We want to sell a three-axis CNC gantry router to small joinery and sign shops, about 40 a year, built to order. They cut wood and plastics, with aluminium now and then. None of them has a maintenance man, so whatever wears must be a catalogue part that the owner can grease or swap with hand tools. It has to cut anywhere on an 800 x 1,100 mm panel lying on the bed, let 100 mm thick stock pass under a short cutter, and carry 50 kg of stock. I'd like rapids of at least 4 m/min in the flat and 2 m/min up and down.

The spindle is settled: 2.2 kW, water-cooled, 220 V, 24,000 rpm, ER20, with an 80 mm round body, and it weighs 5.4 kg. Reckon on 200 N sideways at the collet nut, from any side. The cutter shouldn't give more than 0.5 mm under that, and the head mustn't drop when the power goes. Owners have a 38 mm extraction hose, and it has to connect without getting in the way of tool changes.

It stands on the customer's own flat bench, in a space 1.6 m wide and 2.1 m deep, and nothing may leave that space at any point of its travel. Keep it under 90 kg so that a few people can lift it up there. The control cabinet is a separate job, so end every cable and hose at a connector on the machine. Parts and bought-in work should come to about 3,000 euros without the cabinet. How it's made, and by whom, is up to you.

**Design reasoning**

**What the brief sets**

The worst case is 200 N at the cutter with the tool down at the bed, because the lever up to the gantry is longest there. The panel size, the floor space and the price settle most of the layout.

**1. The gantry moves, the bed stands still**

A moving table at least 1,100 mm long with 1,100 mm of travel sweeps 2,200 mm before any motor is added, which is over the 2,100 mm allowed. With a moving gantry the dust shoe comes 143 mm ahead of the frame, and the Y cable chain's bend reaches about 205 mm behind it. That makes about 1,850 mm on a 1,500 mm frame.

Travel is 980 x 1,280 x 170 mm. The side beams' inner faces are 1,000 mm apart and the head is 105 mm wide across the dust shoe and its ears, so about 890 mm of X is usable at bed height.

**2. A frame of slotted extrusion on the bench**

A welded steel frame would need its rail seats machined after welding, which the price can't carry. Sawn 40 x 80 C-section aluminium already has slots for rails and nuts. Two side beams stand on six 20 x 40 cross members that lie on the bench, so stock weight goes straight down.

The bed is 18 mm plywood, about 18 kg. A 10 mm aluminium plate of that size weighs 40 kg (1.0 x 1.5 m x 10 mm x 2,700 kg/m³) and would take the machine past 90 kg.

The side beams' channels face outward, so their closed backs stand between the chips and the screws and rails. Each beam has one size 15 rail with two blocks. A second rail a side would add two rails and four blocks; the two rails, over a metre apart, already resist roll together.

**3. Two Y screws, and why their lead is 20 mm**

A single middle screw would have to run under the bed, through the cross members. One screw in each side beam avoids that. It also holds the gantry square when the cutter works at one side, where that side takes up to 95% of the force.

All screws are 12 mm ball screws driven directly by NEMA 23 closed-loop steppers: 3 N m, and 2 N m on Z. Servos would do, but the forces don't call for their price.

| Axis | Lead | Speed | Force at speed | Stall force |
|---|---|---|---|---|
| Y, each side | 20 mm | 5 m/min | 565 N | 850 N |
| X | 10 mm | 6 m/min | 400 N | 1,210 N |
| Z | 4 mm | 2.4 m/min | 940 N | 2,820 N |

Force is 2π x torque x 0.9 / lead, with two thirds of holding torque at 250 rpm and one third at 600 rpm. The Y screw has a 10 mm root and up to 1,375 mm between bearing and nut, so it buckles at about 1,075 N (2π²EI/L²). A 10 mm lead would let a stalled motor push with 1,700 N; a 20 mm lead keeps it to 850 N.

The X screw is shorter and keeps the 10 mm lead, but with the carriage at the far right it buckles at about 1,710 N. Its driver is therefore set to 3 A instead of the motor's 4.2 A, which cuts both X forces in proportion: 1,700 x 3 / 4.2 = 1,210 N at stall.

A matched pair of 7000 bearings at the motor end takes the thrust. On X and Y a 608 floats at the far end. The short Z screw needs no second bearing. The couplings are rated 5 N m.

The screws are bought to length with standard ends: EK10 at the motor, EF10 at the far end of X and Y, and a plain end on Z. Ends to our own drawing could be 12 mm shorter at the motor, but the owner couldn't order them from a catalogue. The standard end is 36 + 15 mm long, so a 12 mm collar stands between bearings and locknut, and the motors stand on 57 mm spacers, 67 mm on Z.

**4. Closing the gantry beam against twist**

At bed height, 200 N along Y acts 248 mm below the beam's middle and twists it with 50 N m. An open C-section is weak in twist. A heavier beam would cost more and still leave the cable chain without a tray. Instead, a 76.2 mm square tube with a 4.76 mm wall is screwed to the beam's back in two rows, and the chain lies on top of it. The tube's own twist moves the cutter 0.08 mm at mid-span: 25 N m x 568 mm / (G x a³t) x 248 mm. Twist and bending of the whole gantry are estimated at 0.3 mm, still to be tested.

The X rails are 60 mm apart, so the 50 N m puts about 410 N on each of four blocks rated 11.4 kN.

**5. The whole Z beam rises**

A fixed Z beam long enough to guide the spindle down to the bed would hang in the way of thick stock. Here the blocks and ball nut sit on the carriage, and the 300 mm beam moves with its motor. At the top, a cutter 38 mm out of its nut clears the bed by 137 mm, and the carriage clears it by 168 mm.

About 10 kg on a 4 mm lead turns the screw with 0.06 N m, too near a stepper's detent torque to trust. The Z motor therefore has a 1 N m spring brake.

**6. Changing tools without unscrewing the extraction**

Two split clamps hold the spindle, 118 mm apart. The printed dust shoe clamps round its nose. The brush rim hangs on magnets and pulls off by hand, which opens a window for the 21 mm spanner. The hose spigot stands ahead of the clamps.

**7. Lines, homing and stops**

Fourteen cables and two hoses end at one bent panel. Eleven lines cross the Y chain and six go on through the X chain, with earth wires to frame, gantry and Z slide. Four inductive switches home the axes, and the two on Y also square the gantry. Polyurethane-faced buffers, and steel tabs at the front, meet plates before any block or nut does.

**Making it, at 40 a year**

- Beams and cross members: sawn, cores tapped. Chain trays: sawn, drilled.
- End, side and carriage plates: 9.53 mm 6061, laser-cut, then drilled and bored in one set-up so that bearing seats and screw holes agree; anodised. No tooling to pay off.
- Nut housings: milled from flat bar. Spindle clamps and caps: laser-cut, seats milled. Spacers and collars: turned.
- Chain arms and panel: laser-cut and bent steel. Bed: routed.
- Shoe, rim, switch holders and bobbin: printed PETG.
- Bought: rails, blocks, screws, bearings, couplings, motors, spindle, chains, switches.

**Putting it together**

1. Load the slots with nuts, then fit rails and blocks.
2. Build each screw with its motor plate, bearings and nut housing, and bring it into the channel from the side.
3. On X, screw the carriage plate to its blocks. Then close the far ends. The bearing plates float 0.5 mm on their screws and are tightened last, with the ball nut run up to them.
4. Fit couplings, spacers and motors.
5. Join the frame and screw down the bed.
6. With the right side beam slack, lower the gantry until its dowels rest on the Y blocks; then screw it down.
7. Dowel the Z unit to the carriage, then fit clamps, spindle and shoe.
8. Fit chains and lines, square the gantry, tram the spindle and skim the bed.

For service, every block and ball nut has a grease nipple, and a notch in each side plate lets the gun reach the Y nut.

**Check against the brief**

- 800 x 1,100 mm at bed height: met, 890 x 1,235 mm.
- 100 mm stock under a short cutter: met, 137 mm. Depth of cut is limited by how far the cutter stands out.
- 50 kg on the bed: met. 500 N midway between two cross members stresses a 300 mm wide strip to 2.1 MPa, and plywood breaks at roughly 30 MPa.
- Rapids: met, 5 m/min on the slower flat axis and 2.4 m/min on Z.
- 0.5 mm under 200 N: to be tested. The gantry may use 0.3 mm, and the small brackets that hold the spindle clamps are also in the path. Before release, the give of these brackets, the Z slide and the side plates must be worked out and added to it.
- Head stays up without power: met, 1 N m against 0.06 N m.
- Spindle, 38 mm hose, connectors: met, with an 80.1 mm clamp bore, a 38 mm spigot that stays in place while the rim is off, and all 16 lines ending at the panel.
- 1.6 x 2.1 m: met, about 1.42 x 1.85 m with both cable chains at the ends of travel.
- Under 90 kg: estimated at 79 kg from catalogue weights and volumes, which leaves 11 kg for cables and hoses; to be weighed.
- Catalogue wear parts and hand tools: met for guides, ball screws, bearings, couplings and switches. Not met for the dust brush: the strip is bought, but glued into the printed rim, which must be redrawn to hold it with screws. The ball screws are ordered by lead, length and standard ends.
- 3,000 euros: not costed; the parts list has to be priced for 40 a year before release. Extrusion, flat plates, steppers and single Y rails serve it.

Weak spots:
- The last 45 mm of X at each end lies over the side beams. Only the controller keeps a low head out of there, and only the controller keeps the cutter off the bed. Both limits are still open, and must be written into the order for the cabinet.
- With the carriage at the far right, the X screw buckles at about 1,710 N, barely above the 1,700 N of a motor stalled at full current. Only the driver's 3 A setting keeps it to 1,210 N, and whoever builds the cabinet has still to make it.
- The far ends have soft limits and no switches.
- The guides have wipers but no bellows.

design.py (build123d, millimetres) builds the pieces and their assembly, and ends with product, the parts list, where each made piece names the folder of its shop programs. Part 1 of 3:

FILE: design.py
"""Three-axis moving-gantry CNC router with a 2.2 kW liquid-cooled spindle."""

import functools
import math
from collections import defaultdict, namedtuple

from build123d import *


# ---- Stock and fasteners
PLATE = 9.53
CORNER = 4  # corner radius of the plates
LEAD_IN = 0.5  # chamfer at the mouth of a seat
EDGE = 0.3  # broken edge of a turned sleeve
TAP_RUN_OUT = 2  # drilled beyond the thread
PITCH = {4: 0.7, 5: 0.8, 6: 1, 12: 1}  # M12 is fine, for the switches
CLEAR = {4: 4.5, 5: 5.5}
FLOAT_D = 6  # M5 holes of the end plates: 0.5 each way brings a bearing into line with its ball nut
EDGE_TAP = 9.5  # depth of the M4 threads in the plates' edges
SUNK_GRIP = 4  # plate left under a sunk head: an M4 x 8 stays off the floor of a guide block's thread
SUNK_D, SUNK = 8, PLATE - SUNK_GRIP  # counterbore for an M4 cap screw
CLINCH_HOLE = 5.4
DOWEL_D, DOWEL_L = 4, 16
NUT_M5, WASHER_M5, LARGE_WASHER_M4 = (5, 8, 4.7), (10, 5.3, 1), (12, 4.3, 1)
WASHED = PLATE + WASHER_M5[2]  # over a washer, an M5 x 16 fills a hammer nut and stays off the slot's floor

# ---- 20-series V-slot extrusion, slot 6
CELL, CORE, CORE_TAP = 20, 4.2, 14
LIP, SLOT_MOUTH, SLOT_OPEN, SLOT_WIDE, SLOT_FLOOR, SLOT_DEEP = 1.6, 8.4, 6.2, 10.8, 5.5, 6.1
SKIN = 1.8
BEAM_DEEP, BEAM_HIGH = 2 * CELL, 4 * CELL
C_CORES = [(-30, -30), (-30, -10), (-30, 10), (-30, 30), (-10, -30), (-10, 30)]  # from the middle of the flange faces
END_CORES = [(-30, 0), (-10, 0)]

# ---- Size 15 profile rail and block
RAIL, RAIL_WAIST, RAIL_PITCH, RAIL_SINK, RAIL_SPREAD = 15, 11, 60, 5.3, 30
BLOCK_TOP, BLOCK_GAP, BLOCK_W, BLOCK_L, BLOCK_STEEL, BLOCK_HOLES, BLOCK_TAP = 28, 4.3, 34, 61.4, 39.4, 26, 5
RAIL_END = {"Y": 30, "X": 20, "Z": 30}  # from the beam's motor end to the first hole
RAIL_SHORT = 1  # at each end, so that the end plates seat on the beam alone
BLOCK_NIPPLE_AT, BLOCK_NIPPLE_L, BLOCK_NIPPLE_FLATS, BLOCK_PORT = 20, 5.3, 6, (4, 4)  # M4 grease nipple on each block's outer end

# ---- Frame
HALF = 540  # from the middle to the flange faces of a side beam
LENGTH = {"Y": 1500, "X": 2 * (HALF + BLOCK_TOP), "Z": 300}
TRAVEL = {"Y": 1280, "X": 980, "Z": 170}
Y_HEIGHT = BEAM_DEEP + BEAM_HIGH / 2
CROSS_LEFT = HALF - LENGTH["X"]  # the cross members stand out on the left
CROSS_COUNT = 6
CROSS_Y = [CELL / 2 + k * (LENGTH["Y"] - CELL) / (CROSS_COUNT - 1) for k in range(CROSS_COUNT)]  # one under each row of bed screws
BED_W, BED_L, BED_T = 2 * (HALF - BEAM_DEEP) - 2, LENGTH["Y"] - 2, 18
BED_SCREW_X, BED_SUNK_D, BED_GRIP = (-400, 0, 400), 10, 7  # screwed from above; the heads lie 8 under the top, which leaves room to skim it
BED_SCREWS = [(x, y - LENGTH["Y"] / 2) for y in CROSS_Y for x in BED_SCREW_X]
BENCH_BRACKETS = (-378, 404)
BRACKET, BRACKET_W, BRACKET_T, BRACKET_RIB = 20, 17, 2.4, 2
CORNER_OUT, CORNER_FOOT, SPARE_HOLE = 40, 80, (-10, 92)
CORNER_SCREWS = [(e, z) for e in (-10, -40, -70) for z in (10, 30)]
TAB_SCREW, TAB_PITCH, TAB_FROM, TAB_TO, TAB_H, TAB_T, TAB_HEEL, TAB_NOSE = 34.5, 20, 29, 60, 30, 6.35, 2, 10

GANTRY_Y, X_HEIGHT = 628, 306  # flange faces and middle of the gantry beam
CARRIAGE_X, Z_TOP = -67, 543
SIDE_FRONT, SIDE_REAR, SIDE_LOW, SIDE_TOP, SIDE_NOSE = -116, 84, 60, 368, 20
NOTCH_Y, NOTCH_Z = 42, 334  # way for the chain and the cables
SIDE_MID = (SIDE_FRONT + SIDE_REAR) / 2
GUN_WAY_W, GUN_WAY_TOP = 26, 105  # notch for the grease gun at the ball nut
SIDE_OUT = LENGTH["X"] / 2 + PLATE
Y_BLOCKS, CARRIAGE_BLOCKS = 60, 31  # from the middle of a plate to its blocks
CARRIAGE_W, CARRIAGE_H = 120, 110
CARRIAGE_SCREW_X, CARRIAGE_SCREW_Z = 53, 47
Z_RISE = 2  # the Z blocks stand above the carriage's middle, which centres the stroke on its rails
X_PLATE_Y = GANTRY_Y - BLOCK_TOP
Z_PLATE_Y = X_PLATE_Y - 2 * PLATE
Z_BEAM_Y = Z_PLATE_Y - BLOCK_TOP
Z_END_OUT, Z_FOOT_CORNER = 36, 10  # the Z end plates pass the flange faces far enough to meet the buffers
Z_NOTCH_W, Z_NOTCH_IN, Z_SCREW_PAST = 33, 16, 13  # the nut's flange passes through the bottom plate, and stops a lead before the screw's free end

# ---- End stops: steel buffers with a polyurethane face, which meet plates before any guide block or ball nut does
BUFFER_D, BUFFER_H, BUFFER_PAD, BUFFER_STUD = 8, 7, 2, 8
OVERRUN = 1  # from the ends of the X and Z ranges to their buffers
X_STOP_GAP = (LENGTH["X"] - TRAVEL["X"] - CARRIAGE_W) / 2 - OVERRUN  # between carriage and side plate
X_STOP_UP, X_STOP_W, X_STOP_CORNER, Y_STOP_UP = 5, 12, 2, 32  # noses for the X buffers; heights are above the screws

# ---- Ball screws, their bearings and couplings
SCREW_D, SCREW_OUT = 12, 6
TRACK_PITCH, TRACK_W, TRACK_DEEP = {"Y": 10, "X": 5, "Z": 4}, 2.4, 1
LEAD = {"Y": 20, "X": 10, "Z": 4}  # a stalled Y motor pushes with 850 N, and its long screw may carry 1075 N against buckling
NUT_D, NUT_BODY, NUT_FLANGE_D, NUT_FLANGE_T, NUT_FLATS, NUT_PCD = 24, 30, 40, 10, 30, 32  # standard flanged nut for a 12 mm screw
NUT_HOLES = [(NUT_PCD / 2 * math.cos(math.radians(a)), NUT_PCD / 2 * math.sin(math.radians(a))) for a in (0, 180, 45, 135, 225, 315)]
NUT_SCREWS = NUT_HOLES[:2]  # the others lie in line with the guide blocks; two M4 carry the stall force at a quarter of their yield
NUT_PORT_ANGLE, NUT_PORT_DEEP, GREASE_WAY = -22.5, 7.5, 3  # M6 grease port in the flange's rim
NIPPLE_D, NIPPLE_STUD, NIPPLE_FLATS, NIPPLE_BODY, NIPPLE_HEAD, NIPPLE_BEAD = 6, 5.5, 7, 3, 7.5, 6.5  # DIN 71412 A
NUT_BLOCK_W, NUT_BLOCK_H, NUT_BLOCK_L = 25.4, 44.45, 46  # a fork that passes between the guide blocks
NUT_POCKET, NUT_WINDOW, NUT_WAY = NUT_BODY + 1, 12, 14
NUT_SEAT, NUT_MOUNT, NUT_MOUNT_W, NUT_MOUNT_L, NUT_TAP = BLOCK_TOP - SCREW_OUT, 30, 15, 12, 8
FLANGE_AT = {"Y": -15, **dict.fromkeys("XZ", -CARRIAGE_BLOCKS - BLOCK_L / 2 - 0.5)}  # away from the motor: in the gap between the blocks on Y, beyond them on X and Z
FIXED_BEARING, LOOSE_BEARING = (10, 26, 8, 15.1), (8, 22, 7, 12.5)  # 7000 and 608: bore, outside, width, inner ring
FIXED_SEAT, LOOSE_SEAT, LOOSE_SHOULDER, LOOSE_JOURNAL = 7, 8.3, 2.5, 10  # the 608 floats 1.3 inward: sawn lengths and 20 K take 1
FIXED_LIP, LOOSE_LIP = 21, 18  # bores behind the seats, clear of the inner rings
HOUSING_L, HOUSING_W, HOUSING_T, HOUSING_CORNER, HOUSING_HOLES = 42, 36, 12.7, 6, (32, 18)
HOUSING_NIP = 0.4  # the housing stands off its plate, so that its screws clamp the outer rings
HOUSING_TOP = HOUSING_NIP + HOUSING_T
COLLAR_D, COLLAR_BORE, COLLAR_L = 14, 10.1, 12
LOCKNUT_FLATS, LOCKNUT_D, LOCKNUT_L, LOCKNUT_SET, SET_SCREW_L = 16, 19, 8, 5, 4  # RN10 with its brass-tipped set screw
JOURNAL_L, DRIVE_END_L, SHAFT_D = 2 * FIXED_BEARING[2] + COLLAR_L + LOCKNUT_L, 15, 8  # the standard EK10 end: 36 and 15 long
CIRCLIP_GROOVE, CIRCLIP_T = 7.6, 0.8  # DIN 471
COUPLING_D, COUPLING_L, HUB_L, COUPLING_AT = 25, 30, 11, JOURNAL_L + 0.5

# ---- NEMA 23 closed-loop stepper
MOTOR_W, MOTOR_HOLES, MOTOR_PILOT, MOTOR_PILOT_H, MOTOR_FLANGE, MOTOR_SHAFT = 57, 47.14, 38.1, 1.6, 5, 21
MOTOR_L, ENCODER_RING, ENCODER_CAP = 107, 14, 17
MOTOR_BEARINGS, ROTOR_D = (7, 92), 38
GLAND_L, GLANDS = 7, (98, 129)  # motor lead and encoder lead
SPACER_D, SPACER_BORE = 9.525, 5.3
SPACER_L = {"Y": 57, "X": 57, "Z": 67}

# ---- Spindle, clamps and dust shoe
SPINDLE_D, JACKET_L, REAR_CAP_L, NOSE_D, NOSE_L, SPINDLE_BORE = 80, 200, 29, 74, 18, 58
SPINDLE_Z, SPINDLE_OUT = 290, 55  # lower end of the jacket; from the Z beam to the axis
SPINDLE_Y = Z_BEAM_Y - BEAM_DEEP - SPINDLE_OUT
NOSE_BEARINGS, REAR_BEARING, BEARING_SEAT = (25, 47, 24), (15, 32, 9), 12  # two 7005 and one 7002, seated so far below the jacket's ends
STATOR_Z, STATOR_L, STATOR_BORE, WATER_WAY = 50, 120, 36, (32, 37)
SHAFT_END, COLLET_NUT_END, CUTTER_D, CUTTER_L, CUTTER_TIP = -50, -57, 6, 62, -95
SHAFT_FLATS, SHAFT_FLATS_Z, SHAFT_FLATS_L, FLUTE_L = 21, SHAFT_END + 14, 12, 25
ER20_TAPER = [(10, SHAFT_END), (6.5, SHAFT_END + 25)]
FITTING_R, FITTING_ANGLES, FITTING_L, PLUG_AT, PLUG_L = 32.5, (205, 283), 22, (-8, 10), 60
FITTINGS = [(FITTING_R * math.cos(math.radians(a)), FITTING_R * math.sin(math.radians(a))) for a in FITTING_ANGLES]
CLAMP_W, CLAMP_T, CLAMP_FRONT, CLAMP_SPLIT, CLAMP_GAP, CLAMP_SCREW, CLAMP_TAP = 100, 19.05, 48, 29.5, 1, 42.5, 14
CLAMP_HEIGHTS, CLAMP_CORNER, CLAMP_BRACKET_TAP, CLAMP_SIDE_HOLES = (328, 446), 2, 11, (20, 40)
CLAMP_BORE, CLAMP_LEAD_IN = SPINDLE_D + 0.1, 1  # the spindle slides in, and the caps take up the play
SHOE_Z, SHOE_R, SHOE_FRONT, SHOE_T, SHOE_COLLAR_D, SHOE_H = 250, 50, 99, 16, 86, 40
PORT_Y, PORT_D, PORT_BORE, PORT_H = -73, 38, 32, 35  # a hose cuff 48 across passes the clamp cap
WINDOW_FOOT, WINDOW_TOP, WINDOW_H, GATE_PLAY = 64, 54, 17, 0.4  # way for the 21 mm spanner in the shoe's left side, shut by a gate on the rim
EAR_ANGLE, EAR_R, EAR_END, EAR_W, EAR_Z, SHOE_SLIT = 155, 50, 57, 16, 31, 2  # slit collar
RIM_T, RIM_INSET, RIM_CORNER, RIM_OPEN = 10, 3, 14, 36
BRUSH_INSET, BRUSH_T, BRUSH_SEAT, BRUSH_L, BRUSH_TUFTS = 5.2, 2.6, 5, 44, 30
MAGNET_D, MAGNET_T, MAGNETS = 8, 3, [(-32, -80), (32, -80), (-36, -42), (36, -42)]
RIM_PINS, GLUE_GAP = [(-32, -60), (32, -60)], 0.15  # two dowels take the brush's drag off the magnets
PIN_HOLE, PIN_FUNNEL = 4.8, 11  # the funnels catch a rim that is offered 3 aside
BOBBIN_D, BOBBIN_L, BOBBIN_SEAT, BOBBIN_GROOVE = 28, 14, 8, 3

# ---- Switches
SWITCH_D, SWITCH_L, SWITCH_NUT, SWITCH_NUT_T, SWITCH_GAP = 12, 50, 17, 4, 2  # the gap is what is left at the home stops of X and Y; the nuts set it
HOLDER_T, HOLDER_OUT, HOLDER_EYE, HOLDER_BASE, HOLDER_W, HOLDER_PITCH, HOLDER_AT = 12, 16, 20, 8, 38, 29, SIDE_FRONT + 8
X_SWITCH = (-46, 280)  # in the left side plate
Z_SWITCH = (-25, Z_TOP - LENGTH["Z"] - 5 - X_HEIGHT)  # home switch under the carriage; the bottom plate covers it for the last 7 mm
CLIP_Y, CLIP_HEIGHTS, CLIP_REACH, CLIP_T = -20, (250, 190), 9, 1.2
SETTER_AT, SETTER_SLACK = (-745, 505), 360  # its lead lies in a loop, and reaches the bed

# ---- Cable chains, trays and connector panel
LINK, LINK_H, LINK_IN_H, LINK_MITRE, PIN_HEAD, PIN_D = 46.5, 40, 25, 8, 15, 8
LINK_W, LINK_IN_W, CHEEK = 66, 50, 3.9
LINK_TURN, LINK_STOP, LINK_SAG = 37, 43, 0.8  # degrees a link: in the bend, at its stop, in the free run
END_L, END_FLOOR, END_SCREW, END_PITCH = 45, 4, 33, 30
OUTER_ROW, INNER_ROW = -5, 6  # from the pivots toward the inside of the bend; the thick lines take the wider radius
TONGUE_L, TONGUE_W, TONGUE_T, TONGUE_ROOT = 57, 48, 3, 5  # strain relief between the rows at each end
TIE_AT, TIE_H, TIE_W, TIE_T, TIE_HEAD = 52, 19, 4.8, 1.3, (7.9, 5.6, 8)
ANGLE_T, TUBE_T = 3.175, 4.76
# The X chain lies on a square tube, screwed to the beam's back in two rows: it closes the open beam against twist
X_TRAY_W, X_TRAY_TOP, X_TRAY_L = 76.2, 338, LENGTH["X"] - 2
X_TRAY_ROWS, X_TRAY_COUNT, X_TRAY_PITCH, DRIVER_HOLE = (CELL / 2, -1.5 * CELL), 7, 184, 12
X_TRAY_SCREWS = [((k - (X_TRAY_COUNT - 1) / 2) * X_TRAY_PITCH, X_HEIGHT + row) for row in X_TRAY_ROWS for k in range(X_TRAY_COUNT)]
Y_TRAY_W, Y_TRAY_H, Y_TRAY_LOW, Y_TRAY_FROM, Y_TRAY_TO = 101.6, 38.1, 4, 290, 1630
Y_TRAY_TOP = Y_TRAY_LOW + ANGLE_T
Y_TRAY_SCREWS = CROSS_Y[1:]
Chain = namedtuple("Chain", "links start end ahead carrier mover resting lift")  # links that never leave the tray; links that rise gently before the bend
CHAINS = {"X": Chain(30, (-520, 706, X_TRAY_TOP + LINK_H / 2), (-58, 706, 595), (1, 0, 0), "gantry", "carriage", 5, 6),
          "Y": Chain(24, (-648, 825, Y_TRAY_TOP + LINK_H / 2), (-648, 735, 202), (0, 1, 0), "base", "gantry", 1, 0)}
ARM_T, ARM_R, ARM_W, ARM_PITCH, ARM_EDGE = 4.76, 5, 40, 16, 7  # bent arms under the moving ends
ARM_BACK = 45  # from the last pivot to the middle of the arm
ARM_REACH = {"X": CHAINS["X"].end[1] - X_PLATE_Y, "Y": -CHAINS["Y"].end[0] - SIDE_OUT}
ARM_FOOT = {"X": 368, "Y": 155}  # height of its screws; the X arm stands on the carriage, so its chain keeps its height while Z moves
ARM_DROP = {axis: CHAINS[axis].end[2] - LINK_H / 2 - z for axis, z in ARM_FOOT.items()}
ARM_LUG_W, ARM_LUG_H = 46, 17  # on top of the X carriage plate
PANEL_AT, PANEL_W, PANEL_H, PANEL_FOOT, PANEL_T, PANEL_R, PANEL_SCREWS = (-681, 378), 148, 78, 30, 2.66, 2.7, [(5, -20), (53, -20)]
SOCKETS = {12: (9.5, 15, 9.6, 14), 16: (11.5, 19, 13.2, 18), 20: (13, 24, 17, 23)}  # GX: front, flange, bore, nut
SOCKET_BACK = 26
Lead = namedtuple("Lead", "d finish socket size panel chain")  # panel: across and up; chain: across and toward the inside of the bend
LEADS = {"hose in": Lead(8, "white plastic", "Hose bulkhead", 12, (64, 20), (20, OUTER_ROW)),  # the hoses are lowest, where a drip meets no socket
         "hose out": Lead(8, "white plastic", "Hose bulkhead", 12, (42, 20), (11, OUTER_ROW)),
         "spindle": Lead(9, "black rubber", "Spindle socket", 20, (46, 47), (1, OUTER_ROW)),
         "Z motor": Lead(7, "black rubber", "Z motor socket", 16, (18, 20), (-8, OUTER_ROW)),
         "Z encoder": Lead(5, "black rubber", "Encoder socket", 12, (6, 44), (-15, OUTER_ROW)),
         "Z switch": Lead(4, "black rubber", "Switch socket", 12, (-16, 44), (-21, OUTER_ROW)),
         "left switch": Lead(4, "black rubber", "Switch socket", 12, (28, 66), (19, INNER_ROW)),
         "right switch": Lead(4, "black rubber", "Switch socket", 12, (6, 66), (11, INNER_ROW)),
         "X switch": Lead(4, "black rubber", "Switch socket", 12, (-16, 66), (3, INNER_ROW)),
         "X motor": Lead(6, "black rubber", "Motor socket", 16, (-8, 20), (-9, INNER_ROW)),
         "X encoder": Lead(5, "black rubber", "Encoder socket", 12, (-38, 66), (-18, INNER_ROW)),
         "left motor": Lead(6, "black rubber", "Motor socket", 16, (-60, 20), None),
         "left encoder": Lead(5, "black rubber", "Encoder socket", 12, (-60, 66), None),
         "right motor": Lead(6, "black rubber", "Motor socket", 16, (-34, 20), None),
         "right encoder": Lead(5, "black rubber", "Encoder socket", 12, (-38, 44), None),
         "tool setter": Lead(4, "black rubber", "Switch socket", 12, (-60, 44), None)}

# ---- Protective earth, 2.5 mm2, from a stud on the panel to frame, gantry and Z slide
EARTH_D, EARTH_LANE, EARTH_STUD = 3.6, (-2.5, INNER_ROW), (66, 68)
FRAME_EARTHS = (CROSS_LEFT + CELL / 2, CROSS_LEFT + 1.5 * CELL)  # in the top slot of a cross member, where it stands out
CONTACT_WASHER = (16, 5.1, 1.2)
GANTRY_EARTHS = [(-40, 196), (-30, 352)]  # in the left side plate
RING_D, RING_HOLE, RING_T, RING_NECK, RING_L, RING_SLEEVE, RING_WIRE, WASHER_T = 9.5, 5.3, 0.8, 7.3, 17.8, 4.9, 2, 0.6

LOW = (Align.CENTER, Align.CENTER, Align.MIN)
HIGH = (Align.CENTER, Align.CENTER, Align.MAX)
X, Y, Z = Vector(1, 0, 0), Vector(0, 1, 0), Vector(0, 0, 1)


# ================================================================ Plates
# Each is an outline of (x, y, corner radius) and rows of holes, all cut from its top face.
Cut = namedtuple("Cut", "how d recess deep", defaults=(0, 0))
Plate = namedtuple("Plate", "outline holes thick", defaults=(PLATE,))
TAP4, TAP5, SWITCH_TAP = Cut("tap", 4), Cut("tap", 5), Cut("tap", SWITCH_D)
CLEAR4, CLEAR5, SWITCH_HOLE = Cut("drill", CLEAR[4]), Cut("drill", CLEAR[5]), Cut("drill", SWITCH_D + 0.2)
FLOAT5, NIPPLE_HOLE = Cut("drill", FLOAT_D), Cut("drill", 10)
SUNK4 = Cut("drill", CLEAR[4], SUNK_D, SUNK)
DOWEL_TIGHT, DOWEL_SLIP = Cut("ream", DOWEL_D - 0.02), Cut("ream", DOWEL_D + 0.03)
SEAT_FIXED = Cut("seat", FIXED_LIP, FIXED_BEARING[1], FIXED_SEAT)  # H7
SEAT_HOUSING = Cut("seat", FIXED_LIP, FIXED_BEARING[1], 2 * FIXED_BEARING[2] - FIXED_SEAT - HOUSING_NIP)
SEAT_LOOSE = Cut("seat", LOOSE_LIP, LOOSE_BEARING[1], LOOSE_SEAT)


def square(centres, across, up):
    return [(x + a * across / 2, y + b * up / 2) for x, y in centres for a, b in ((-1, -1), (1, -1), (1, 1), (-1, 1))]


def oblong(x0, y0, x1, y1, radius=CORNER):
    return [(x0, y0, radius), (x1, y0, radius), (x1, y1, radius), (x0, y1, radius)]


def other_hand(plate):
    return Plate([(-x, y, r) for x, y, r in plate.outline[::-1]], [(cut, [(-x, y) for x, y in spots]) for cut, spots in plate.holes])


def drive_holes(axis):
    """Fixed bearing seat, its housing's screws and the NEMA 23 pattern."""
    return [(SEAT_FIXED, [axis]), (TAP4, square([axis], *HOUSING_HOLES)), (TAP5, square([axis], MOTOR_HOLES, MOTOR_HOLES))]


CORNER_OUTLINE = [(x, y, CORNER) for x, y in ((-CORNER_FOOT, 0), (0, 0), (0, BEAM_DEEP), (CORNER_OUT, BEAM_DEEP), (CORNER_OUT, BEAM_DEEP + BEAM_HIGH),
                                              (-BEAM_DEEP, BEAM_DEEP + BEAM_HIGH), (-BEAM_DEEP, BEAM_DEEP), (-CORNER_FOOT, BEAM_DEEP))]
CORNER_HOLES = [(e, Y_HEIGHT + v) for e, v in C_CORES] + CORNER_SCREWS
FRONT_PLATE = Plate(CORNER_OUTLINE, [(FLOAT5, CORNER_HOLES), (CLEAR5, [(TAB_SCREW, Y_HEIGHT + k * TAB_PITCH) for k in (-1.5, -0.5, 0.5, 1.5)]), (CLEAR4, [SPARE_HOLE]), (SEAT_LOOSE, [(SCREW_OUT, Y_HEIGHT)])])
Y_STOP = (BLOCK_TOP + PLATE / 2, Y_HEIGHT + Y_STOP_UP)
REAR_PLATE = Plate(CORNER_OUTLINE, [(FLOAT5, CORNER_HOLES), *drive_holes((SCREW_OUT, Y_HEIGHT)), (TAP4, [Y_STOP])])

GUN_WAY = [(SIDE_MID + FLANGE_AT["Y"] - NUT_FLANGE_T / 2 + k * GUN_WAY_W / 2, z, CORNER) for k, z in ((-1, SIDE_LOW), (-1, GUN_WAY_TOP), (1, GUN_WAY_TOP), (1, SIDE_LOW))]
SIDE_OUTLINE = [(SIDE_FRONT, SIDE_LOW, CORNER), *GUN_WAY, (SIDE_REAR, SIDE_LOW, CORNER), (SIDE_REAR, NOTCH_Z, SIDE_NOSE), (NOTCH_Y, NOTCH_Z, CORNER), (NOTCH_Y, SIDE_TOP, CORNER), (SIDE_FRONT, SIDE_TOP, SIDE_NOSE)]
SIDE_DOWELS = [(SIDE_MID + k * Y_BLOCKS, Y_HEIGHT + RAIL_SPREAD + (BLOCK_W + DOWEL_D) / 2) for k in (-1, 1)]  # they rest on the blocks' reference edges
SIDE_BLOCK_HOLES = square([(SIDE_MID + k * Y_BLOCKS, Y_HEIGHT + RAIL_SPREAD) for k in (-1, 1)], BLOCK_HOLES, BLOCK_HOLES)
SIDE_NUT_HOLES = square([(SIDE_MID + FLANGE_AT["Y"] + NUT_MOUNT, Y_HEIGHT)], NUT_MOUNT_L, NUT_MOUNT_W)
SIDE_HOLES = [(FLOAT5, [(-e, X_HEIGHT + v) for e, v in C_CORES]), (CLEAR4, SIDE_BLOCK_HOLES + SIDE_NUT_HOLES), (TAP5, [(CELL / 2, X_HEIGHT + (BEAM_HIGH + BRACKET) / 2)]),
              (TAP4, [(HOLDER_AT + HOLDER_T / 2, Y_HEIGHT + k * HOLDER_PITCH / 2) for k in (-1, 1)]), (DOWEL_TIGHT, SIDE_DOWELS)]
Y_ARM_HOLES = [(CHAINS["Y"].end[1] - ARM_BACK - GANTRY_Y + k * ARM_PITCH / 2, ARM_FOOT["Y"]) for k in (-1, 1)]
LEFT_SIDE_PLATE = Plate(SIDE_OUTLINE, [*SIDE_HOLES, *drive_holes((-SCREW_OUT, X_HEIGHT)), (SWITCH_HOLE, [X_SWITCH]), (TAP4, Y_ARM_HOLES), (TAP5, GANTRY_EARTHS)])
RIGHT_SIDE_PLATE = Plate(SIDE_OUTLINE, [*SIDE_HOLES, (SEAT_LOOSE, [(-SCREW_OUT, X_HEIGHT)]), (TAP4, [(CLIP_Y, z) for z in CLIP_HEIGHTS])])

CARRIAGE_OUTLINE = oblong(-CARRIAGE_W / 2, -CARRIAGE_H / 2, CARRIAGE_W / 2, CARRIAGE_H / 2)
CARRIAGE_SCREWS = square([(0, 0)], 2 * CARRIAGE_SCREW_X, 2 * CARRIAGE_SCREW_Z)
CARRIAGE_DOWELS = [(-CARRIAGE_SCREW_X, 0), (CARRIAGE_SCREW_X, 0)]
TONGUE = [(Z_SWITCH[0] + k * SWITCH_D, v, CORNER) for k, v in ((-1, -CARRIAGE_H / 2), (-1, Z_SWITCH[1] - SWITCH_D), (1, Z_SWITCH[1] - SWITCH_D), (1, -CARRIAGE_H / 2))]
X_BLOCK_HOLES = square(square([(0, 0)], 2 * CARRIAGE_BLOCKS, 2 * RAIL_SPREAD), BLOCK_HOLES, BLOCK_HOLES)
X_NUT_HOLES = square([(-FLANGE_AT["X"] - NUT_MOUNT, 0)], NUT_MOUNT_L, NUT_MOUNT_W)
Z_BLOCK_HOLES, Z_NUT_HOLES = [(y, x - Z_RISE) for x, y in X_BLOCK_HOLES], [(y, x - Z_RISE) for x, y in X_NUT_HOLES]  # this plate's y points down
ARM_LUG = [(x - CARRIAGE_W / 2, y + CARRIAGE_H / 2, CORNER) for x, y in ((ARM_LUG_W, 0), (ARM_LUG_W, ARM_LUG_H), (0, ARM_LUG_H))]
X_ARM_HOLES = [(CHAINS["X"].end[0] - ARM_BACK - CARRIAGE_X + k * ARM_PITCH / 2, ARM_FOOT["X"] - X_HEIGHT) for k in (-1, 1)]
X_PLATE = Plate([CARRIAGE_OUTLINE[0], *TONGUE, *CARRIAGE_OUTLINE[1:3], *ARM_LUG],
                [(SUNK4, X_BLOCK_HOLES + X_NUT_HOLES), (TAP5, CARRIAGE_SCREWS), (TAP4, X_ARM_HOLES), (DOWEL_TIGHT, CARRIAGE_DOWELS), (SWITCH_TAP, [Z_SWITCH])])
Z_PLATE_ENDS, X_STOP_TIP = (-CARRIAGE_H / 2 - 2 * Z_RISE, CARRIAGE_H / 2), CARRIAGE_W / 2 + X_STOP_GAP - BUFFER_H
X_STOP_NOSE = [(x, k * X_STOP_W / 2 - X_STOP_UP, X_STOP_CORNER) for x, k in ((CARRIAGE_W / 2, -1), (X_STOP_TIP, -1), (X_STOP_TIP, 1), (CARRIAGE_W / 2, 1))]
Z_PLATE_HALF = [(CARRIAGE_W / 2, Z_PLATE_ENDS[0], CORNER), *X_STOP_NOSE, (CARRIAGE_W / 2, Z_PLATE_ENDS[1], CORNER)]
Z_PLATE = Plate([(side * x, y, r) for side in (1, -1) for x, y, r in Z_PLATE_HALF[::side]], [(SUNK4, Z_BLOCK_HOLES + Z_NUT_HOLES), (CLEAR5, CARRIAGE_SCREWS), (DOWEL_SLIP, CARRIAGE_DOWELS)])
Z_NIPPLES = [(BLOCK_NIPPLE_AT, k * RAIL_SPREAD) for k in (-1, 1)]  # they dip into the end plates
Z_TOP_PLATE = Plate(oblong(-BEAM_DEEP, -BEAM_HIGH / 2, Z_END_OUT, BEAM_HIGH / 2), [(FLOAT5, C_CORES), (NIPPLE_HOLE, Z_NIPPLES), *drive_holes((SCREW_OUT, 0))])
Z_FOOT_HALF = [(-Z_NOTCH_IN, Z_NOTCH_W / 2, CORNER), (Z_END_OUT, Z_NOTCH_W / 2, CORNER), (Z_END_OUT, BEAM_HIGH / 2, Z_FOOT_CORNER), (-BEAM_DEEP, BEAM_HIGH / 2, CORNER)]
Z_FOOT_PLATE = Plate([(x, side * y, r) for side in (-1, 1) for x, y, r in Z_FOOT_HALF[::side]], [(CLEAR5, C_CORES), (NIPPLE_HOLE, Z_NIPPLES)])
BEARING_HOUSING = Plate(oblong(-HOUSING_L / 2, -HOUSING_W / 2, HOUSING_L / 2, HOUSING_W / 2, HOUSING_CORNER), [(SEAT_HOUSING, [(0, 0)]), (CLEAR4, square([(0, 0)], *HOUSING_HOLES))], HOUSING_T)

# Blind tapped holes: place, direction, thread and its depth.
Z_TOP_EDGE_HOLES = [((-BEAM_DEEP, 0, PLATE / 2), X, 4, EDGE_TAP)]
BUFFER_HOLES = [((k * X_STOP_TIP, -X_STOP_UP, PLATE / 2), X * -k, 4, EDGE_TAP) for k in (-1, 1)]
BUFFER_HOLES += [((k * RAIL_SPREAD, y, PLATE / 2), inward, 4, EDGE_TAP) for y, inward in zip(Z_PLATE_ENDS, (Y, -Y)) for k in (-1, 1)]
NUT_FLANGE_HOLES = [((x, y, 0), Z, 4, NUT_TAP) for x, y in NUT_SCREWS]
NUT_MOUNT_HOLES = [((NUT_SEAT, y, z), -X, 4, NUT_TAP) for y, z in square([(0, NUT_MOUNT)], NUT_MOUNT_W, NUT_MOUNT_L)]
CLAMP_EDGE_HOLES = [((k * CLAMP_SCREW, -CLAMP_SPLIT, CLAMP_T / 2), Y, 5, CLAMP_TAP) for k in (-1, 1)]
CLAMP_EDGE_HOLES += [((k * CLAMP_W / 2, y, CLAMP_T / 2), X * -k, 5, NUT_TAP) for k in (-1, 1) for y in CLAMP_SIDE_HOLES]  # for the earth lead and for accessories
CLAMP_TOP_HOLES = [((k * RAIL_SPREAD, SPINDLE_OUT - BRACKET / 2, CLAMP_T), -Z, 5, CLAMP_BRACKET_TAP) for k in (-1, 1)]
CAP_HOLES = [(k * CLAMP_SCREW, -CLAMP_FRONT, CLAMP_T / 2) for k in (-1, 1)]


def rounded_outline(corners):
    with BuildSketch() as outline:
        Polygon(*[(x, y) for x, y, _ in corners], align=None)
        for x, y, radius in corners:
            fillet(outline.vertices().sort_by_distance((x, y, 0))[0], radius)
    return outline.sketch


def tapped(holes):
    """The room that blind tapped holes take."""
    with BuildPart() as room:
        for start, along, d, deep in holes:
            with Locations(Plane(start, z_dir=along)):
                Cylinder(d / 2, deep, align=LOW)
                Cylinder((d - PITCH[d]) / 2, deep + TAP_RUN_OUT, align=LOW)
    return room.part


def flat_plate(plate, edge_holes=()):
    with BuildPart() as piece:
        extrude(rounded_outline(plate.outline), plate.thick)
        for cut, spots in plate.holes:
            with Locations(*[(x, y, plate.thick) for x, y in spots]):
                Cylinder(cut.d / 2, plate.thick, align=HIGH, mode=Mode.SUBTRACT)
                if cut.recess:
                    Cylinder(cut.recess / 2, cut.deep, align=HIGH, mode=Mode.SUBTRACT)
                if cut.how == "seat":
                    Cone(cut.recess / 2, cut.recess / 2 + LEAD_IN, LEAD_IN, align=HIGH, mode=Mode.SUBTRACT)
        if edge_holes:
            add(tapped(edge_holes), mode=Mode.SUBTRACT)
    return piece.part


def make_right_front_plate():
    return flat_plate(FRONT_PLATE)


def make_left_front_plate():
    return flat_plate(other_hand(FRONT_PLATE))


def make_right_rear_plate():
    return flat_plate(REAR_PLATE)


def make_left_rear_plate():
    return flat_plate(other_hand(REAR_PLATE))


def make_left_side_plate():
    return flat_plate(LEFT_SIDE_PLATE)


def make_right_side_plate():
    return flat_plate(RIGHT_SIDE_PLATE)


def make_x_carriage_plate():
    return flat_plate(X_PLATE)


def make_z_carriage_plate():
    return flat_plate(Z_PLATE, BUFFER_HOLES)


def make_z_top_plate():
    return flat_plate(Z_TOP_PLATE, Z_TOP_EDGE_HOLES)


def make_z_bottom_plate():
    return flat_plate(Z_FOOT_PLATE)


def make_bearing_housing():
    return flat_plate(BEARING_HOUSING)


SWITCH_TAB = Plate([(TAB_FROM, -TAB_H / 2, TAB_HEEL), (TAB_TO, -TAB_H / 2, TAB_NOSE), (TAB_TO, TAB_H / 2, TAB_NOSE), (TAB_FROM, TAB_H / 2, TAB_HEEL)],
                   [(TAP5, [(TAB_SCREW, k * TAB_PITCH / 2) for k in (-1, 1)])], TAB_T)


def make_switch_tab():
    return flat_plate(SWITCH_TAB)


# ================================================================ Extrusions and bed
@functools.cache
def slotted_section(cores):
    """A cell round each core: a V-slot on each free side, a hollow toward each neighbour."""
    half, root = CELL / 2, CELL / 2 - SLOT_DEEP
    slot = [(root, SLOT_FLOOR / 2), (root + (SLOT_WIDE - SLOT_FLOOR) / 2, SLOT_WIDE / 2), (half - LIP, SLOT_WIDE / 2), (half - LIP, SLOT_OPEN / 2), (half - (SLOT_MOUTH - SLOT_OPEN) / 2, SLOT_OPEN / 2), (half, SLOT_MOUTH / 2)]
    hollow = [(root, SLOT_FLOOR / 2), (root + half - SKIN - SLOT_FLOOR / 2, half - SKIN), (half, half - SKIN)]
    sides = {0: (CELL, 0), 90: (0, CELL), 180: (-CELL, 0), 270: (0, -CELL)}
    with BuildSketch() as section:
        with Locations(*cores):
            Rectangle(CELL, CELL)
        fillet(section.vertices(), 1.5)
        for x, y in cores:
            shared = [angle for angle, (a, b) in sides.items() if (x + a, y + b) in cores]
            for angle in sides:
                flank = hollow if angle in shared else slot
                with Locations(Location((x, y), angle)):
                    Polygon(*[(u, -v) for u, v in flank], *flank[::-1], align=None, mode=Mode.SUBTRACT)
                    if angle in shared and (angle + 90) % 360 in shared:  # the two hollows of a corner cell are one
                        Polygon(*hollow[:2], *[(v, u) for u, v in hollow[1::-1]], align=None, mode=Mode.SUBTRACT)
        with Locations(*cores):
            Circle(CORE / 2, mode=Mode.SUBTRACT)
    return section.sketch


Extrusion = namedtuple("Extrusion", "cores length near far")  # near, far: the cores that are tapped M5 at each end
BEAMS = {axis: Extrusion(C_CORES, length, C_CORES, C_CORES) for axis, length in LENGTH.items()}
CROSS_MEMBER = Extrusion(END_CORES, LENGTH["X"], [], END_CORES[:1])


def extrusion(bar):
    with BuildPart() as beam:
        extrude(slotted_section(tuple(bar.cores)), -bar.length)
        with Locations(*[(x, y, -CORE_TAP) for x, y in bar.near], *[(x, y, -bar.length) for x, y in bar.far]):
            Cylinder(TAP5.d / 2, CORE_TAP, align=LOW, mode=Mode.SUBTRACT)
    return beam.part


def make_y_beam():
    return extrusion(BEAMS["Y"])


def make_x_beam():
    return extrusion(BEAMS["X"])


def make_z_beam():
    return extrusion(BEAMS["Z"])


def make_cross_member():
    return extrusion(CROSS_MEMBER)


def make_bed():
    with BuildPart() as bed:
        Box(BED_W, BED_L, BED_T, align=LOW)
        with Locations(*[(x, y, BED_T) for x, y in BED_SCREWS]):
            CounterBoreHole(CLEAR[5] / 2, BED_SUNK_D / 2, BED_T - BED_GRIP)
    return bed.part


# Chain trays: an angle or a closed tube along z, its floor along x. Holes: across the floor or wall, and along the tray.
Tray = namedtuple("Tray", "closed wide high thick length floor wall")
X_TRAY = Tray(True, X_TRAY_W, X_TRAY_W, TUBE_T, X_TRAY_L,
              [(CHAINS["X"].start[1] + k * END_PITCH / 2 - GANTRY_Y - BEAM_DEEP, X_TRAY_L / 2 - CHAINS["X"].start[0] + END_SCREW) for k in (-1, 1)],
              [(X_TRAY_TOP - z, X_TRAY_L / 2 - x) for x, z in X_TRAY_SCREWS])
Y_TRAY = Tray(False, Y_TRAY_W, Y_TRAY_H, ANGLE_T, Y_TRAY_TO - Y_TRAY_FROM,
              [(CROSS_LEFT - CHAINS["Y"].start[0] + k * END_PITCH / 2, CHAINS["Y"].start[1] - END_SCREW - Y_TRAY_FROM) for k in (-1, 1)]
              + [(CROSS_LEFT - PANEL_AT[0] - x, PANEL_AT[1] + y - Y_TRAY_FROM) for x, y in PANEL_SCREWS],
              [(BEAM_DEEP - CELL / 2 - Y_TRAY_LOW, y - Y_TRAY_FROM) for y in Y_TRAY_SCREWS])


def chain_tray(tray):
    walls = tray.thick * (2 if tray.closed else 1)
    with BuildPart() as bar:
        with BuildSketch():
            Rectangle(tray.wide, tray.high, align=Align.MIN)
            with Locations((tray.thick, tray.thick)):
                Rectangle(tray.wide - walls, tray.high - walls, align=Align.MIN, mode=Mode.SUBTRACT)
        extrude(amount=tray.length)
        with Locations(*[Plane((x, 0, z), z_dir=Y) for x, z in tray.floor]):
            Cylinder(CLINCH_HOLE / 2, tray.thick, align=LOW, mode=Mode.SUBTRACT)
        with Locations(*[Plane((0, y, z), z_dir=X) for y, z in tray.wall]):
            Cylinder(CLEAR[5] / 2, tray.thick, align=LOW, mode=Mode.SUBTRACT)
        if tray.closed:
            with Locations(*[Plane((tray.wide, y, z), z_dir=-X) for y, z in tray.wall]):
                Cylinder(DRIVER_HOLE / 2, tray.thick, align=LOW, mode=Mode.SUBTRACT)
    return bar.part


def make_x_chain_tray():
    return chain_tray(X_TRAY)


def make_y_chain_tray():
    return chain_tray(Y_TRAY)


# ================================================================ Bent sheet
# An L along x with its outer corner on the x axis: a level leg toward -y and an upright leg toward +z.
# Holes: x, distance from the corner, diameter.
Bent = namedtuple("Bent", "thick radius x0 x1 level upright level_holes upright_holes")
ARMS = {axis: Bent(ARM_T, ARM_R, -ARM_W / 2, ARM_W / 2, reach + LINK_W / 2, ARM_DROP[axis] + ARM_EDGE,
                   [(ARM_BACK - END_SCREW, reach + k * END_PITCH / 2, CLINCH_HOLE) for k in (-1, 1)],
                   [(k * ARM_PITCH / 2, ARM_DROP[axis], CLEAR[4]) for k in (-1, 1)]) for axis, reach in ARM_REACH.items()}
PANEL = Bent(PANEL_T, PANEL_R, -PANEL_W / 2, PANEL_W / 2, PANEL_FOOT, PANEL_H, [(x, -y, CLEAR[4]) for x, y in PANEL_SCREWS], [(*lead.panel, lead.size + 0.2) for lead in LEADS.values()] + [(*EARTH_STUD, CLEAR[5])])


def bent_sheet(sheet):
    t = sheet.thick
    with BuildPart() as piece:
        with BuildSketch(Plane.YZ.offset(sheet.x0)) as side:
            Polygon((0, 0), (0, sheet.upright), (-t, sheet.upright), (-t, t), (-sheet.level, t), (-sheet.level, 0), align=None)
            fillet(side.vertices().sort_by_distance((-t, t, 0))[0], sheet.radius)
            fillet(side.vertices().sort_by_distance((0, 0, 0))[0], sheet.radius + t)
        extrude(amount=sheet.x1 - sheet.x0)
        fillet(piece.edges().filter_by(Axis.Z).group_by(Axis.Y)[0] + piece.edges().filter_by(Axis.Y).group_by(Axis.Z)[-1], CORNER)
        for x, out, d in sheet.level_holes:
            with Locations((x, -out, 0)):
                Cylinder(d / 2, t, align=LOW, mode=Mode.SUBTRACT)
        for x, up, d in sheet.upright_holes:
            with Locations(Plane((x, 0, up), z_dir=-Y)):
                Cylinder(d / 2, t, align=LOW, mode=Mode.SUBTRACT)
    return piece.part


def make_x_chain_arm():
    return bent_sheet(ARMS["X"])


def make_y_chain_arm():
    return bent_sheet(ARMS["Y"])


def make_connector_panel():
    return bent_sheet(PANEL)


# ================================================================ Milled and turned pieces
def make_nut_housing():
    with BuildPart() as block:
        with Locations((NUT_SEAT - NUT_BLOCK_H / 2, 0)):
            Box(NUT_BLOCK_H, NUT_BLOCK_W, NUT_BLOCK_L, align=LOW)
        Cylinder(NUT_D / 2, NUT_POCKET, align=LOW, mode=Mode.SUBTRACT)  # H7
        Cylinder(NUT_WAY / 2, NUT_BLOCK_L, align=LOW, mode=Mode.SUBTRACT)
        Box(NUT_WINDOW, NUT_BLOCK_W, NUT_POCKET, align=LOW, mode=Mode.SUBTRACT)
        Cone(NUT_D / 2 + LEAD_IN, NUT_D / 2, LEAD_IN, align=LOW, mode=Mode.SUBTRACT)
        add(tapped(NUT_FLANGE_HOLES + NUT_MOUNT_HOLES), mode=Mode.SUBTRACT)
    return block.part


def clamp_plan(seat):
    with BuildSketch() as plan:
        with Locations((0, -CLAMP_SPLIT)):
            Rectangle(CLAMP_W, CLAMP_SPLIT + SPINDLE_OUT, align=(Align.CENTER, Align.MIN))
        fillet(plan.vertices().group_by(Axis.Y)[-1], CLAMP_CORNER)
        Circle(seat / 2, mode=Mode.SUBTRACT)
    return plan.sketch


def cap_plan(seat):
    with BuildSketch() as plan:
        with Locations((0, -CLAMP_FRONT)):
            Rectangle(CLAMP_W, CLAMP_FRONT - CLAMP_SPLIT - CLAMP_GAP, align=(Align.CENTER, Align.MIN))
        fillet(plan.vertices().group_by(Axis.Y)[0], CLAMP_CORNER)
        Circle(seat / 2, mode=Mode.SUBTRACT)
    return plan.sketch


def make_spindle_clamp():
    with BuildPart() as clamp:
        extrude(clamp_plan(CLAMP_BORE), CLAMP_T)
        with Locations((0, 0, CLAMP_T)):
            Cone(CLAMP_BORE / 2, CLAMP_BORE / 2 + CLAMP_LEAD_IN, CLAMP_LEAD_IN, align=HIGH, mode=Mode.SUBTRACT)
        add(tapped(CLAMP_EDGE_HOLES + CLAMP_TOP_HOLES), mode=Mode.SUBTRACT)
    return clamp.part


def make_clamp_cap():
    with BuildPart() as cap:
        extrude(cap_plan(SPINDLE_D), CLAMP_T)
        with Locations(*[Plane(start, z_dir=Y) for start in CAP_HOLES]):
            Cylinder(CLEAR[5] / 2, CLAMP_FRONT - CLAMP_SPLIT, align=LOW, mode=Mode.SUBTRACT)
    return cap.part


def sleeve(outside, bore, length, edge=EDGE):
    with BuildPart() as tube:
        Cylinder(outside / 2, length, align=LOW)
        if edge:
            chamfer(tube.edges().filter_by(GeomType.CIRCLE), edge)
        if bore:
            Cylinder(bore / 2, length, align=LOW, mode=Mode.SUBTRACT)
    return tube.part


def make_motor_spacer():
    return sleeve(SPACER_D, SPACER_BORE, SPACER_L["X"])


def make_z_motor_spacer():
    return sleeve(SPACER_D, SPACER_BORE, SPACER_L["Z"])


def make_bearing_collar():
    return sleeve(COLLAR_D, COLLAR_BORE, COLLAR_L)


# ================================================================ Printed pieces
def turned(*outline):
    """A solid of revolution about z from (radius, z) corners."""
    with BuildPart() as piece:
        with BuildSketch(Plane.XZ):
            Polygon(*outline, align=None)
        revolve(axis=Axis.Z)
    return piece.part


def shoe_plan(inset, corner):
    with BuildSketch() as plan:
        Rectangle(2 * (SHOE_R - inset), SHOE_FRONT - inset, align=(Align.CENTER, Align.MAX))
        fillet(plan.vertices().group_by(Axis.Y)[0], corner)
        Circle(SHOE_R - inset)
    return plan.sketch


def brush_track(play):
    outer, inner = [shoe_plan(inset, RIM_CORNER + RIM_INSET - inset) for inset in (BRUSH_INSET - play, BRUSH_INSET + BRUSH_T + play)]
    return outer - inner


def window_section(play):
    """The spanner's way, seen from the side; its sloping flanks lead the rim's gate in."""
    foot, top = WINDOW_FOOT / 2 - play, WINDOW_TOP / 2 - play
    with BuildSketch(Plane.YZ) as section:
        Polygon((-foot, 0), (foot, 0), (top, WINDOW_H - play), (-top, WINDOW_H - play), align=None)
    return section.sketch


def make_dust_shoe():
    ear = Plane.XY.rotated((0, 0, EAR_ANGLE))
    with BuildPart() as shoe:
        extrude(shoe_plan(0, CORNER), SHOE_T)
        Cylinder(SHOE_COLLAR_D / 2, SHOE_H, align=LOW)
        with BuildSketch(ear):
            Rectangle(EAR_END, EAR_W, align=(Align.MIN, Align.CENTER))
        extrude(amount=SHOE_H)
        with Locations((0, PORT_Y)):  # spigot for a 38 mm suction hose
            add(sleeve(PORT_D, 0, PORT_H, 1))
            Cylinder(PORT_BORE / 2, PORT_H, align=LOW, mode=Mode.SUBTRACT)
        Cylinder(NOSE_D / 2, SHOE_H, align=LOW, mode=Mode.SUBTRACT)
        with Locations((0, 0, SHOE_H)):
            Cone(NOSE_D / 2, NOSE_D / 2 + 1, 1, align=HIGH, mode=Mode.SUBTRACT)
        with BuildSketch(ear):
            Rectangle(2 * EAR_R, SHOE_SLIT, align=(Align.MIN, Align.CENTER))
        extrude(amount=SHOE_H, mode=Mode.SUBTRACT)
        with Locations(ear.location * Location((EAR_R, 0, EAR_Z), (90, 0, 0))):
            Cylinder(CLEAR[4] / 2, EAR_W, mode=Mode.SUBTRACT)
        extrude(window_section(0), -2 * SHOE_R, mode=Mode.SUBTRACT)
        with Locations(*MAGNETS):
            Cylinder(MAGNET_D / 2 + GLUE_GAP, MAGNET_T, align=LOW, mode=Mode.SUBTRACT)
        with Locations(*RIM_PINS):
            Cylinder(PIN_HOLE / 2, DOWEL_L / 2 + 1, align=LOW, mode=Mode.SUBTRACT)
            Cone(PIN_FUNNEL / 2, PIN_HOLE / 2, DOWEL_L / 4, align=LOW, mode=Mode.SUBTRACT)
    return shoe.part


def make_brush_rim():
    with BuildPart() as rim:
        extrude(Pos(0, 0, RIM_T) * window_section(GATE_PLAY), -SHOE_R)
        extrude(shoe_plan(RIM_INSET, RIM_CORNER), RIM_T + WINDOW_H, mode=Mode.INTERSECT)
        extrude(shoe_plan(RIM_INSET, RIM_CORNER), RIM_T)
        with BuildSketch():
            Circle(RIM_OPEN)
            with Locations((0, PORT_Y / 2)):
                SlotCenterToCenter(-PORT_Y, PORT_BORE, rotation=90)
        extrude(amount=RIM_T + WINDOW_H, mode=Mode.SUBTRACT)
        extrude(brush_track(GLUE_GAP), BRUSH_SEAT, mode=Mode.SUBTRACT)
        with Locations(*[(x, y, RIM_T) for x, y in MAGNETS]):
            Cylinder(MAGNET_D / 2 + GLUE_GAP, MAGNET_T, align=HIGH, mode=Mode.SUBTRACT)
        with Locations(*[(x, y, RIM_T) for x, y in RIM_PINS]):
            Cylinder(DOWEL_D / 2 + GLUE_GAP, DOWEL_L / 2, align=HIGH, mode=Mode.SUBTRACT)
    return rim.part


def make_switch_holder():
    with BuildPart() as holder:
        with BuildSketch():
            Rectangle(HOLDER_BASE, HOLDER_W, align=(Align.MIN, Align.CENTER))
            Rectangle(HOLDER_OUT, HOLDER_EYE, align=(Align.MIN, Align.CENTER))
            with Locations((HOLDER_OUT, 0)):
                Circle(HOLDER_EYE / 2)
                Circle(SWITCH_D / 2 + 0.25, mode=Mode.SUBTRACT)
        extrude(amount=HOLDER_T)
        with Locations(*[Plane((0, k * HOLDER_PITCH / 2, HOLDER_T / 2), z_dir=X) for k in (-1, 1)]):
            Cylinder(CLEAR[4] / 2, HOLDER_BASE, align=LOW, mode=Mode.SUBTRACT)
    return holder.part


def make_lead_bobbin():
    r, mid = BOBBIN_D / 2, BOBBIN_L / 2
    with BuildPart() as bobbin:
        add(turned((0, 0), (r, 0), (r, mid - BOBBIN_GROOVE), (r - BOBBIN_GROOVE, mid), (r, mid + BOBBIN_GROOVE), (r, BOBBIN_L), (0, BOBBIN_L)))
        chamfer(bobbin.edges().sort_by(Axis.Z)[-1], 1)
        with Locations((0, 0, BOBBIN_L)):
            CounterBoreHole(CLEAR[4] / 2, SUNK_D / 2, BOBBIN_L - BOBBIN_SEAT)
    return bobbin.part


# ================================================================ Bought: guides and screws
def rail_section(play):
    w, n, h = RAIL / 2 + play, RAIL_WAIST / 2 + play, RAIL + play
    flank = [(0, w), (6.8, w), (8.7, n), (10.2, n), (12, w), (h - 0.8, w), (h, w - 0.8)]
    with BuildSketch() as section:
        Polygon(*[(u, -v) for u, v in flank], *flank[::-1], align=None)
    return section.sketch

def rail_holes(axis):
    return list(range(-RAIL_END[axis], -LENGTH[axis], -RAIL_PITCH))


def make_rail(axis):
    with BuildPart() as rail:
        extrude(Plane.XY.offset(-RAIL_SHORT) * rail_section(0), 2 * RAIL_SHORT - LENGTH[axis])
        with Locations(*[Plane((RAIL, 0, s), z_dir=X) for s in rail_holes(axis)]):
            CounterBoreHole(CLEAR[4] / 2, 3.75, RAIL_SINK, RAIL)
    return rail.part


BLOCK_TAPS = [((BLOCK_TOP, y, z), -X, 4, BLOCK_TAP) for y, z in square([(0, 0)], BLOCK_HOLES, BLOCK_HOLES)]
BLOCK_NIPPLE = Pos(BLOCK_NIPPLE_AT, 0, BLOCK_L / 2)
NUT_NIPPLE = Rot(0, 0, NUT_PORT_ANGLE) * Plane((NUT_FLANGE_D / 2, 0, -NUT_FLANGE_T / 2), z_dir=X).location


def make_guide_block():
    with BuildPart() as block:
        with Locations((BLOCK_GAP + 1, 0)):
            Box(BLOCK_TOP - BLOCK_GAP - 1, BLOCK_W, BLOCK_STEEL, align=(Align.MIN, Align.CENTER, Align.CENTER))
        chamfer(block.edges().filter_by(Axis.Z), 0.6)
        extrude(rail_section(0.03), BLOCK_L, both=True, mode=Mode.SUBTRACT)
        add(tapped(BLOCK_TAPS), mode=Mode.SUBTRACT)
    return block.part


def make_block_wipers():
    """The two end caps that turn the balls round, with their wipers and the side seals between them."""
    with BuildPart() as caps:
        with Locations((BLOCK_GAP, 0)):
            Box(BLOCK_TOP - BLOCK_GAP - 1, BLOCK_W - 1, BLOCK_L, align=(Align.MIN, Align.CENTER, Align.CENTER))
        chamfer(caps.edges().filter_by(Axis.Z), 1.5)
        with Locations((BLOCK_GAP + 1, 0)):
            Box(BLOCK_TOP, BLOCK_W, BLOCK_STEEL, align=(Align.MIN, Align.CENTER, Align.CENTER), mode=Mode.SUBTRACT)
        extrude(rail_section(0.15), BLOCK_L, both=True, mode=Mode.SUBTRACT)
        with Locations(BLOCK_NIPPLE):
            Cylinder(BLOCK_PORT[0] / 2, BLOCK_PORT[1], align=HIGH, mode=Mode.SUBTRACT)
    return caps.part


def hexagon_stud(d, length, flats, high):
    with BuildPart() as stud:
        Cylinder(d / 2, length, align=HIGH)
        chamfer(stud.edges().sort_by(Axis.Z)[0], LEAD_IN)
        with BuildSketch():
            RegularPolygon(flats / 2, 6, major_radius=False)
        extrude(amount=high)
    return stud.part


def make_block_nipple():
    with BuildPart() as nipple:
        add(hexagon_stud(*BLOCK_PORT, BLOCK_NIPPLE_FLATS, 2))
        add(turned((0, 2), (1.8, 2), (1.8, 3), (2.5, 3.6), (2.5, 4.2), (1.2, BLOCK_NIPPLE_L), (0, BLOCK_NIPPLE_L)))
    return nipple.part


def make_ball_nut_nipple():
    with BuildPart() as nipple:
        Cylinder(NIPPLE_D / 2, NIPPLE_STUD, align=HIGH)
        chamfer(nipple.edges().group_by(Axis.Z)[0], 0.6)
        with BuildSketch():
            RegularPolygon(NIPPLE_FLATS / 2, 6, major_radius=False, rotation=30)
        extrude(amount=NIPPLE_BODY)
        with Locations((0, 0, NIPPLE_BODY)):
            add(turned((0, 0), (3, 0), (2.45, 1.4), (2.45, 2.8), (NIPPLE_BEAD / 2, 3.8), (NIPPLE_BEAD / 2, 4.9), (1.6, NIPPLE_HEAD), (0, NIPPLE_HEAD)))
        with Locations((0, 0, NIPPLE_BODY + NIPPLE_HEAD)):
            Cylinder(1, 1, mode=Mode.SUBTRACT)
            with Locations((0, 0, -0.9)):
                Sphere(0.9)  # the ball that closes it
        with Locations((0, 0, -NIPPLE_STUD)):
            Cylinder(1.25, NIPPLE_STUD + NIPPLE_BODY, align=LOW, mode=Mode.SUBTRACT)
    return nipple.part


def make_buffer():
    return hexagon_stud(TAP4.d, BUFFER_STUD, BUFFER_D, BUFFER_H - BUFFER_PAD)


def make_buffer_pad():
    return sleeve(BUFFER_D - EDGE, 0, BUFFER_PAD, 0)


def shoulder(axis):
    """From the beam's motor end to the screw's shoulder: the housing is outside the plate on Z, inside on X and Y."""
    return PLATE - FIXED_SEAT if axis == "Z" else FIXED_SEAT - 2 * FIXED_BEARING[2]


def thread_length(axis):
    return LENGTH[axis] + shoulder(axis) + (Z_SCREW_PAST if axis == "Z" else LOOSE_SHOULDER)


def make_ball_screw(axis):
    top, far, r = JOURNAL_L + DRIVE_END_L, -thread_length(axis), SHAFT_D / 2
    groove, end, journal, pitch = far - LOOSE_BEARING[2], far - LOOSE_JOURNAL, FIXED_BEARING[0] / 2, TRACK_PITCH[axis]
    track = [(SCREW_D / 2 - deep, far + k * pitch + side) for k in range(1, int(-far / pitch)) for deep, side in ((0, -TRACK_W / 2), (TRACK_DEEP, 0), (0, TRACK_W / 2))]
    free_end = [(0, far), (SCREW_D / 2 - LEAD_IN, far), (SCREW_D / 2, far + LEAD_IN)]  # the short Z screw needs no second bearing
    carried_end = [(0, end), (r - LEAD_IN, end), (r, end + LEAD_IN), (r, groove - CIRCLIP_T - 0.1), (CIRCLIP_GROOVE / 2, groove - CIRCLIP_T - 0.1), (CIRCLIP_GROOVE / 2, groove), (r, groove), (r, far), (SCREW_D / 2, far)]
    return turned((0, top), *(free_end if axis == "Z" else carried_end), *track, (SCREW_D / 2, 0), (journal, 0), (journal, JOURNAL_L - LEAD_IN), (journal - LEAD_IN, JOURNAL_L),
                  (r, JOURNAL_L), (r, top - LEAD_IN), (r - LEAD_IN, top))


LOCKNUT_SCREW = Rot(0, 0, 45) * Plane((FIXED_BEARING[0] / 2 + SET_SCREW_L, 0, LOCKNUT_SET), z_dir=X).location


def make_locknut():
    with BuildPart() as nut:
        add(sleeve(LOCKNUT_D, FIXED_BEARING[0], LOCKNUT_L))
        Box(LOCKNUT_FLATS, LOCKNUT_FLATS, LOCKNUT_L, align=LOW, mode=Mode.INTERSECT)
        with Locations(LOCKNUT_SCREW):
            Cylinder(TAP4.d / 2, 3 * SET_SCREW_L, mode=Mode.SUBTRACT)
    return nut.part


def make_locknut_screw():
    with BuildPart() as screw:
        Cylinder(TAP4.d / 2, SET_SCREW_L, align=HIGH)
        chamfer(screw.edges().filter_by(GeomType.CIRCLE), LEAD_IN)
        with BuildSketch():
            RegularPolygon(1, 6, major_radius=False)
        extrude(amount=-1.5, mode=Mode.SUBTRACT)
    return screw.part


def make_ball_nut():
    with BuildPart() as nut:
        with BuildSketch():
            Circle(NUT_FLANGE_D / 2)
            Rectangle(2 * NUT_FLANGE_D, NUT_FLATS, mode=Mode.INTERSECT)
            with Locations(*NUT_HOLES):
                Circle(CLEAR[4] / 2, mode=Mode.SUBTRACT)
        extrude(amount=-NUT_FLANGE_T)
        Cylinder(NUT_D / 2 - 0.01, NUT_BODY, align=LOW)  # g6
        chamfer(nut.edges().sort_by(Axis.Z)[-1], LEAD_IN)
        Cylinder(SCREW_D / 2, 4 * NUT_BODY, mode=Mode.SUBTRACT)
        with Locations(NUT_NIPPLE):
            Cylinder(NIPPLE_D / 2, NUT_PORT_DEEP, align=HIGH, mode=Mode.SUBTRACT)
            Cylinder(GREASE_WAY / 2, NUT_FLANGE_D / 2, align=HIGH, mode=Mode.SUBTRACT)
    return nut.part


def make_inner_ring(bearing):
    return sleeve(bearing[3], bearing[0], bearing[2], 0)


def make_outer_ring(bearing):
    return sleeve(bearing[1], bearing[3] + 0.1, bearing[2])


def make_whole_bearing(bearing):
    return sleeve(bearing[1], bearing[0] + 0.04, bearing[2])


def make_circlip():
    r = CIRCLIP_GROOVE / 2
    with BuildPart() as ring:
        with BuildSketch():
            with Locations((0, 0.3)):
                Circle(r + 1.2)
            with Locations((-2.1, -4.6), (2.1, -4.6)):
                RectangleRounded(2.4, 4.2, 0.6)
            Circle(r, mode=Mode.SUBTRACT)
            Rectangle(1.8, 3 * r, align=(Align.CENTER, Align.MAX), mode=Mode.SUBTRACT)
            with Locations((-2.1, -5.4), (2.1, -5.4)):
                Circle(0.6, mode=Mode.SUBTRACT)
        extrude(amount=CIRCLIP_T)
    return ring.part


def sectors(middles, angle, inner):
    with BuildSketch() as fan:
        for middle in middles:
            Polygon((0, 0), *[(COUPLING_D * math.cos(math.radians(a)), COUPLING_D * math.sin(math.radians(a))) for a in (middle - angle / 2, middle + angle / 2)], align=None)
        Circle(inner, mode=Mode.SUBTRACT)
        Circle(COUPLING_D / 2, mode=Mode.INTERSECT)
    return fan.sketch


HUB_SCREW = Plane((8, 4, HUB_L / 2), z_dir=Y)


def make_coupling_hub():
    with BuildPart() as hub:
        add(sleeve(COUPLING_D, SHAFT_D, HUB_L, 0))
        extrude(Plane.XY.offset(HUB_L) * sectors((90, 270), 45, 6), COUPLING_L - 2 * HUB_L - 0.5)
        Box(COUPLING_D, 1, HUB_L, align=(Align.MIN, Align.CENTER, Align.MIN), mode=Mode.SUBTRACT)
        with Locations(HUB_SCREW):
            Cylinder(1.5, COUPLING_D, mode=Mode.SUBTRACT)
            Cylinder(3, COUPLING_D, align=LOW, mode=Mode.SUBTRACT)
    return hub.part
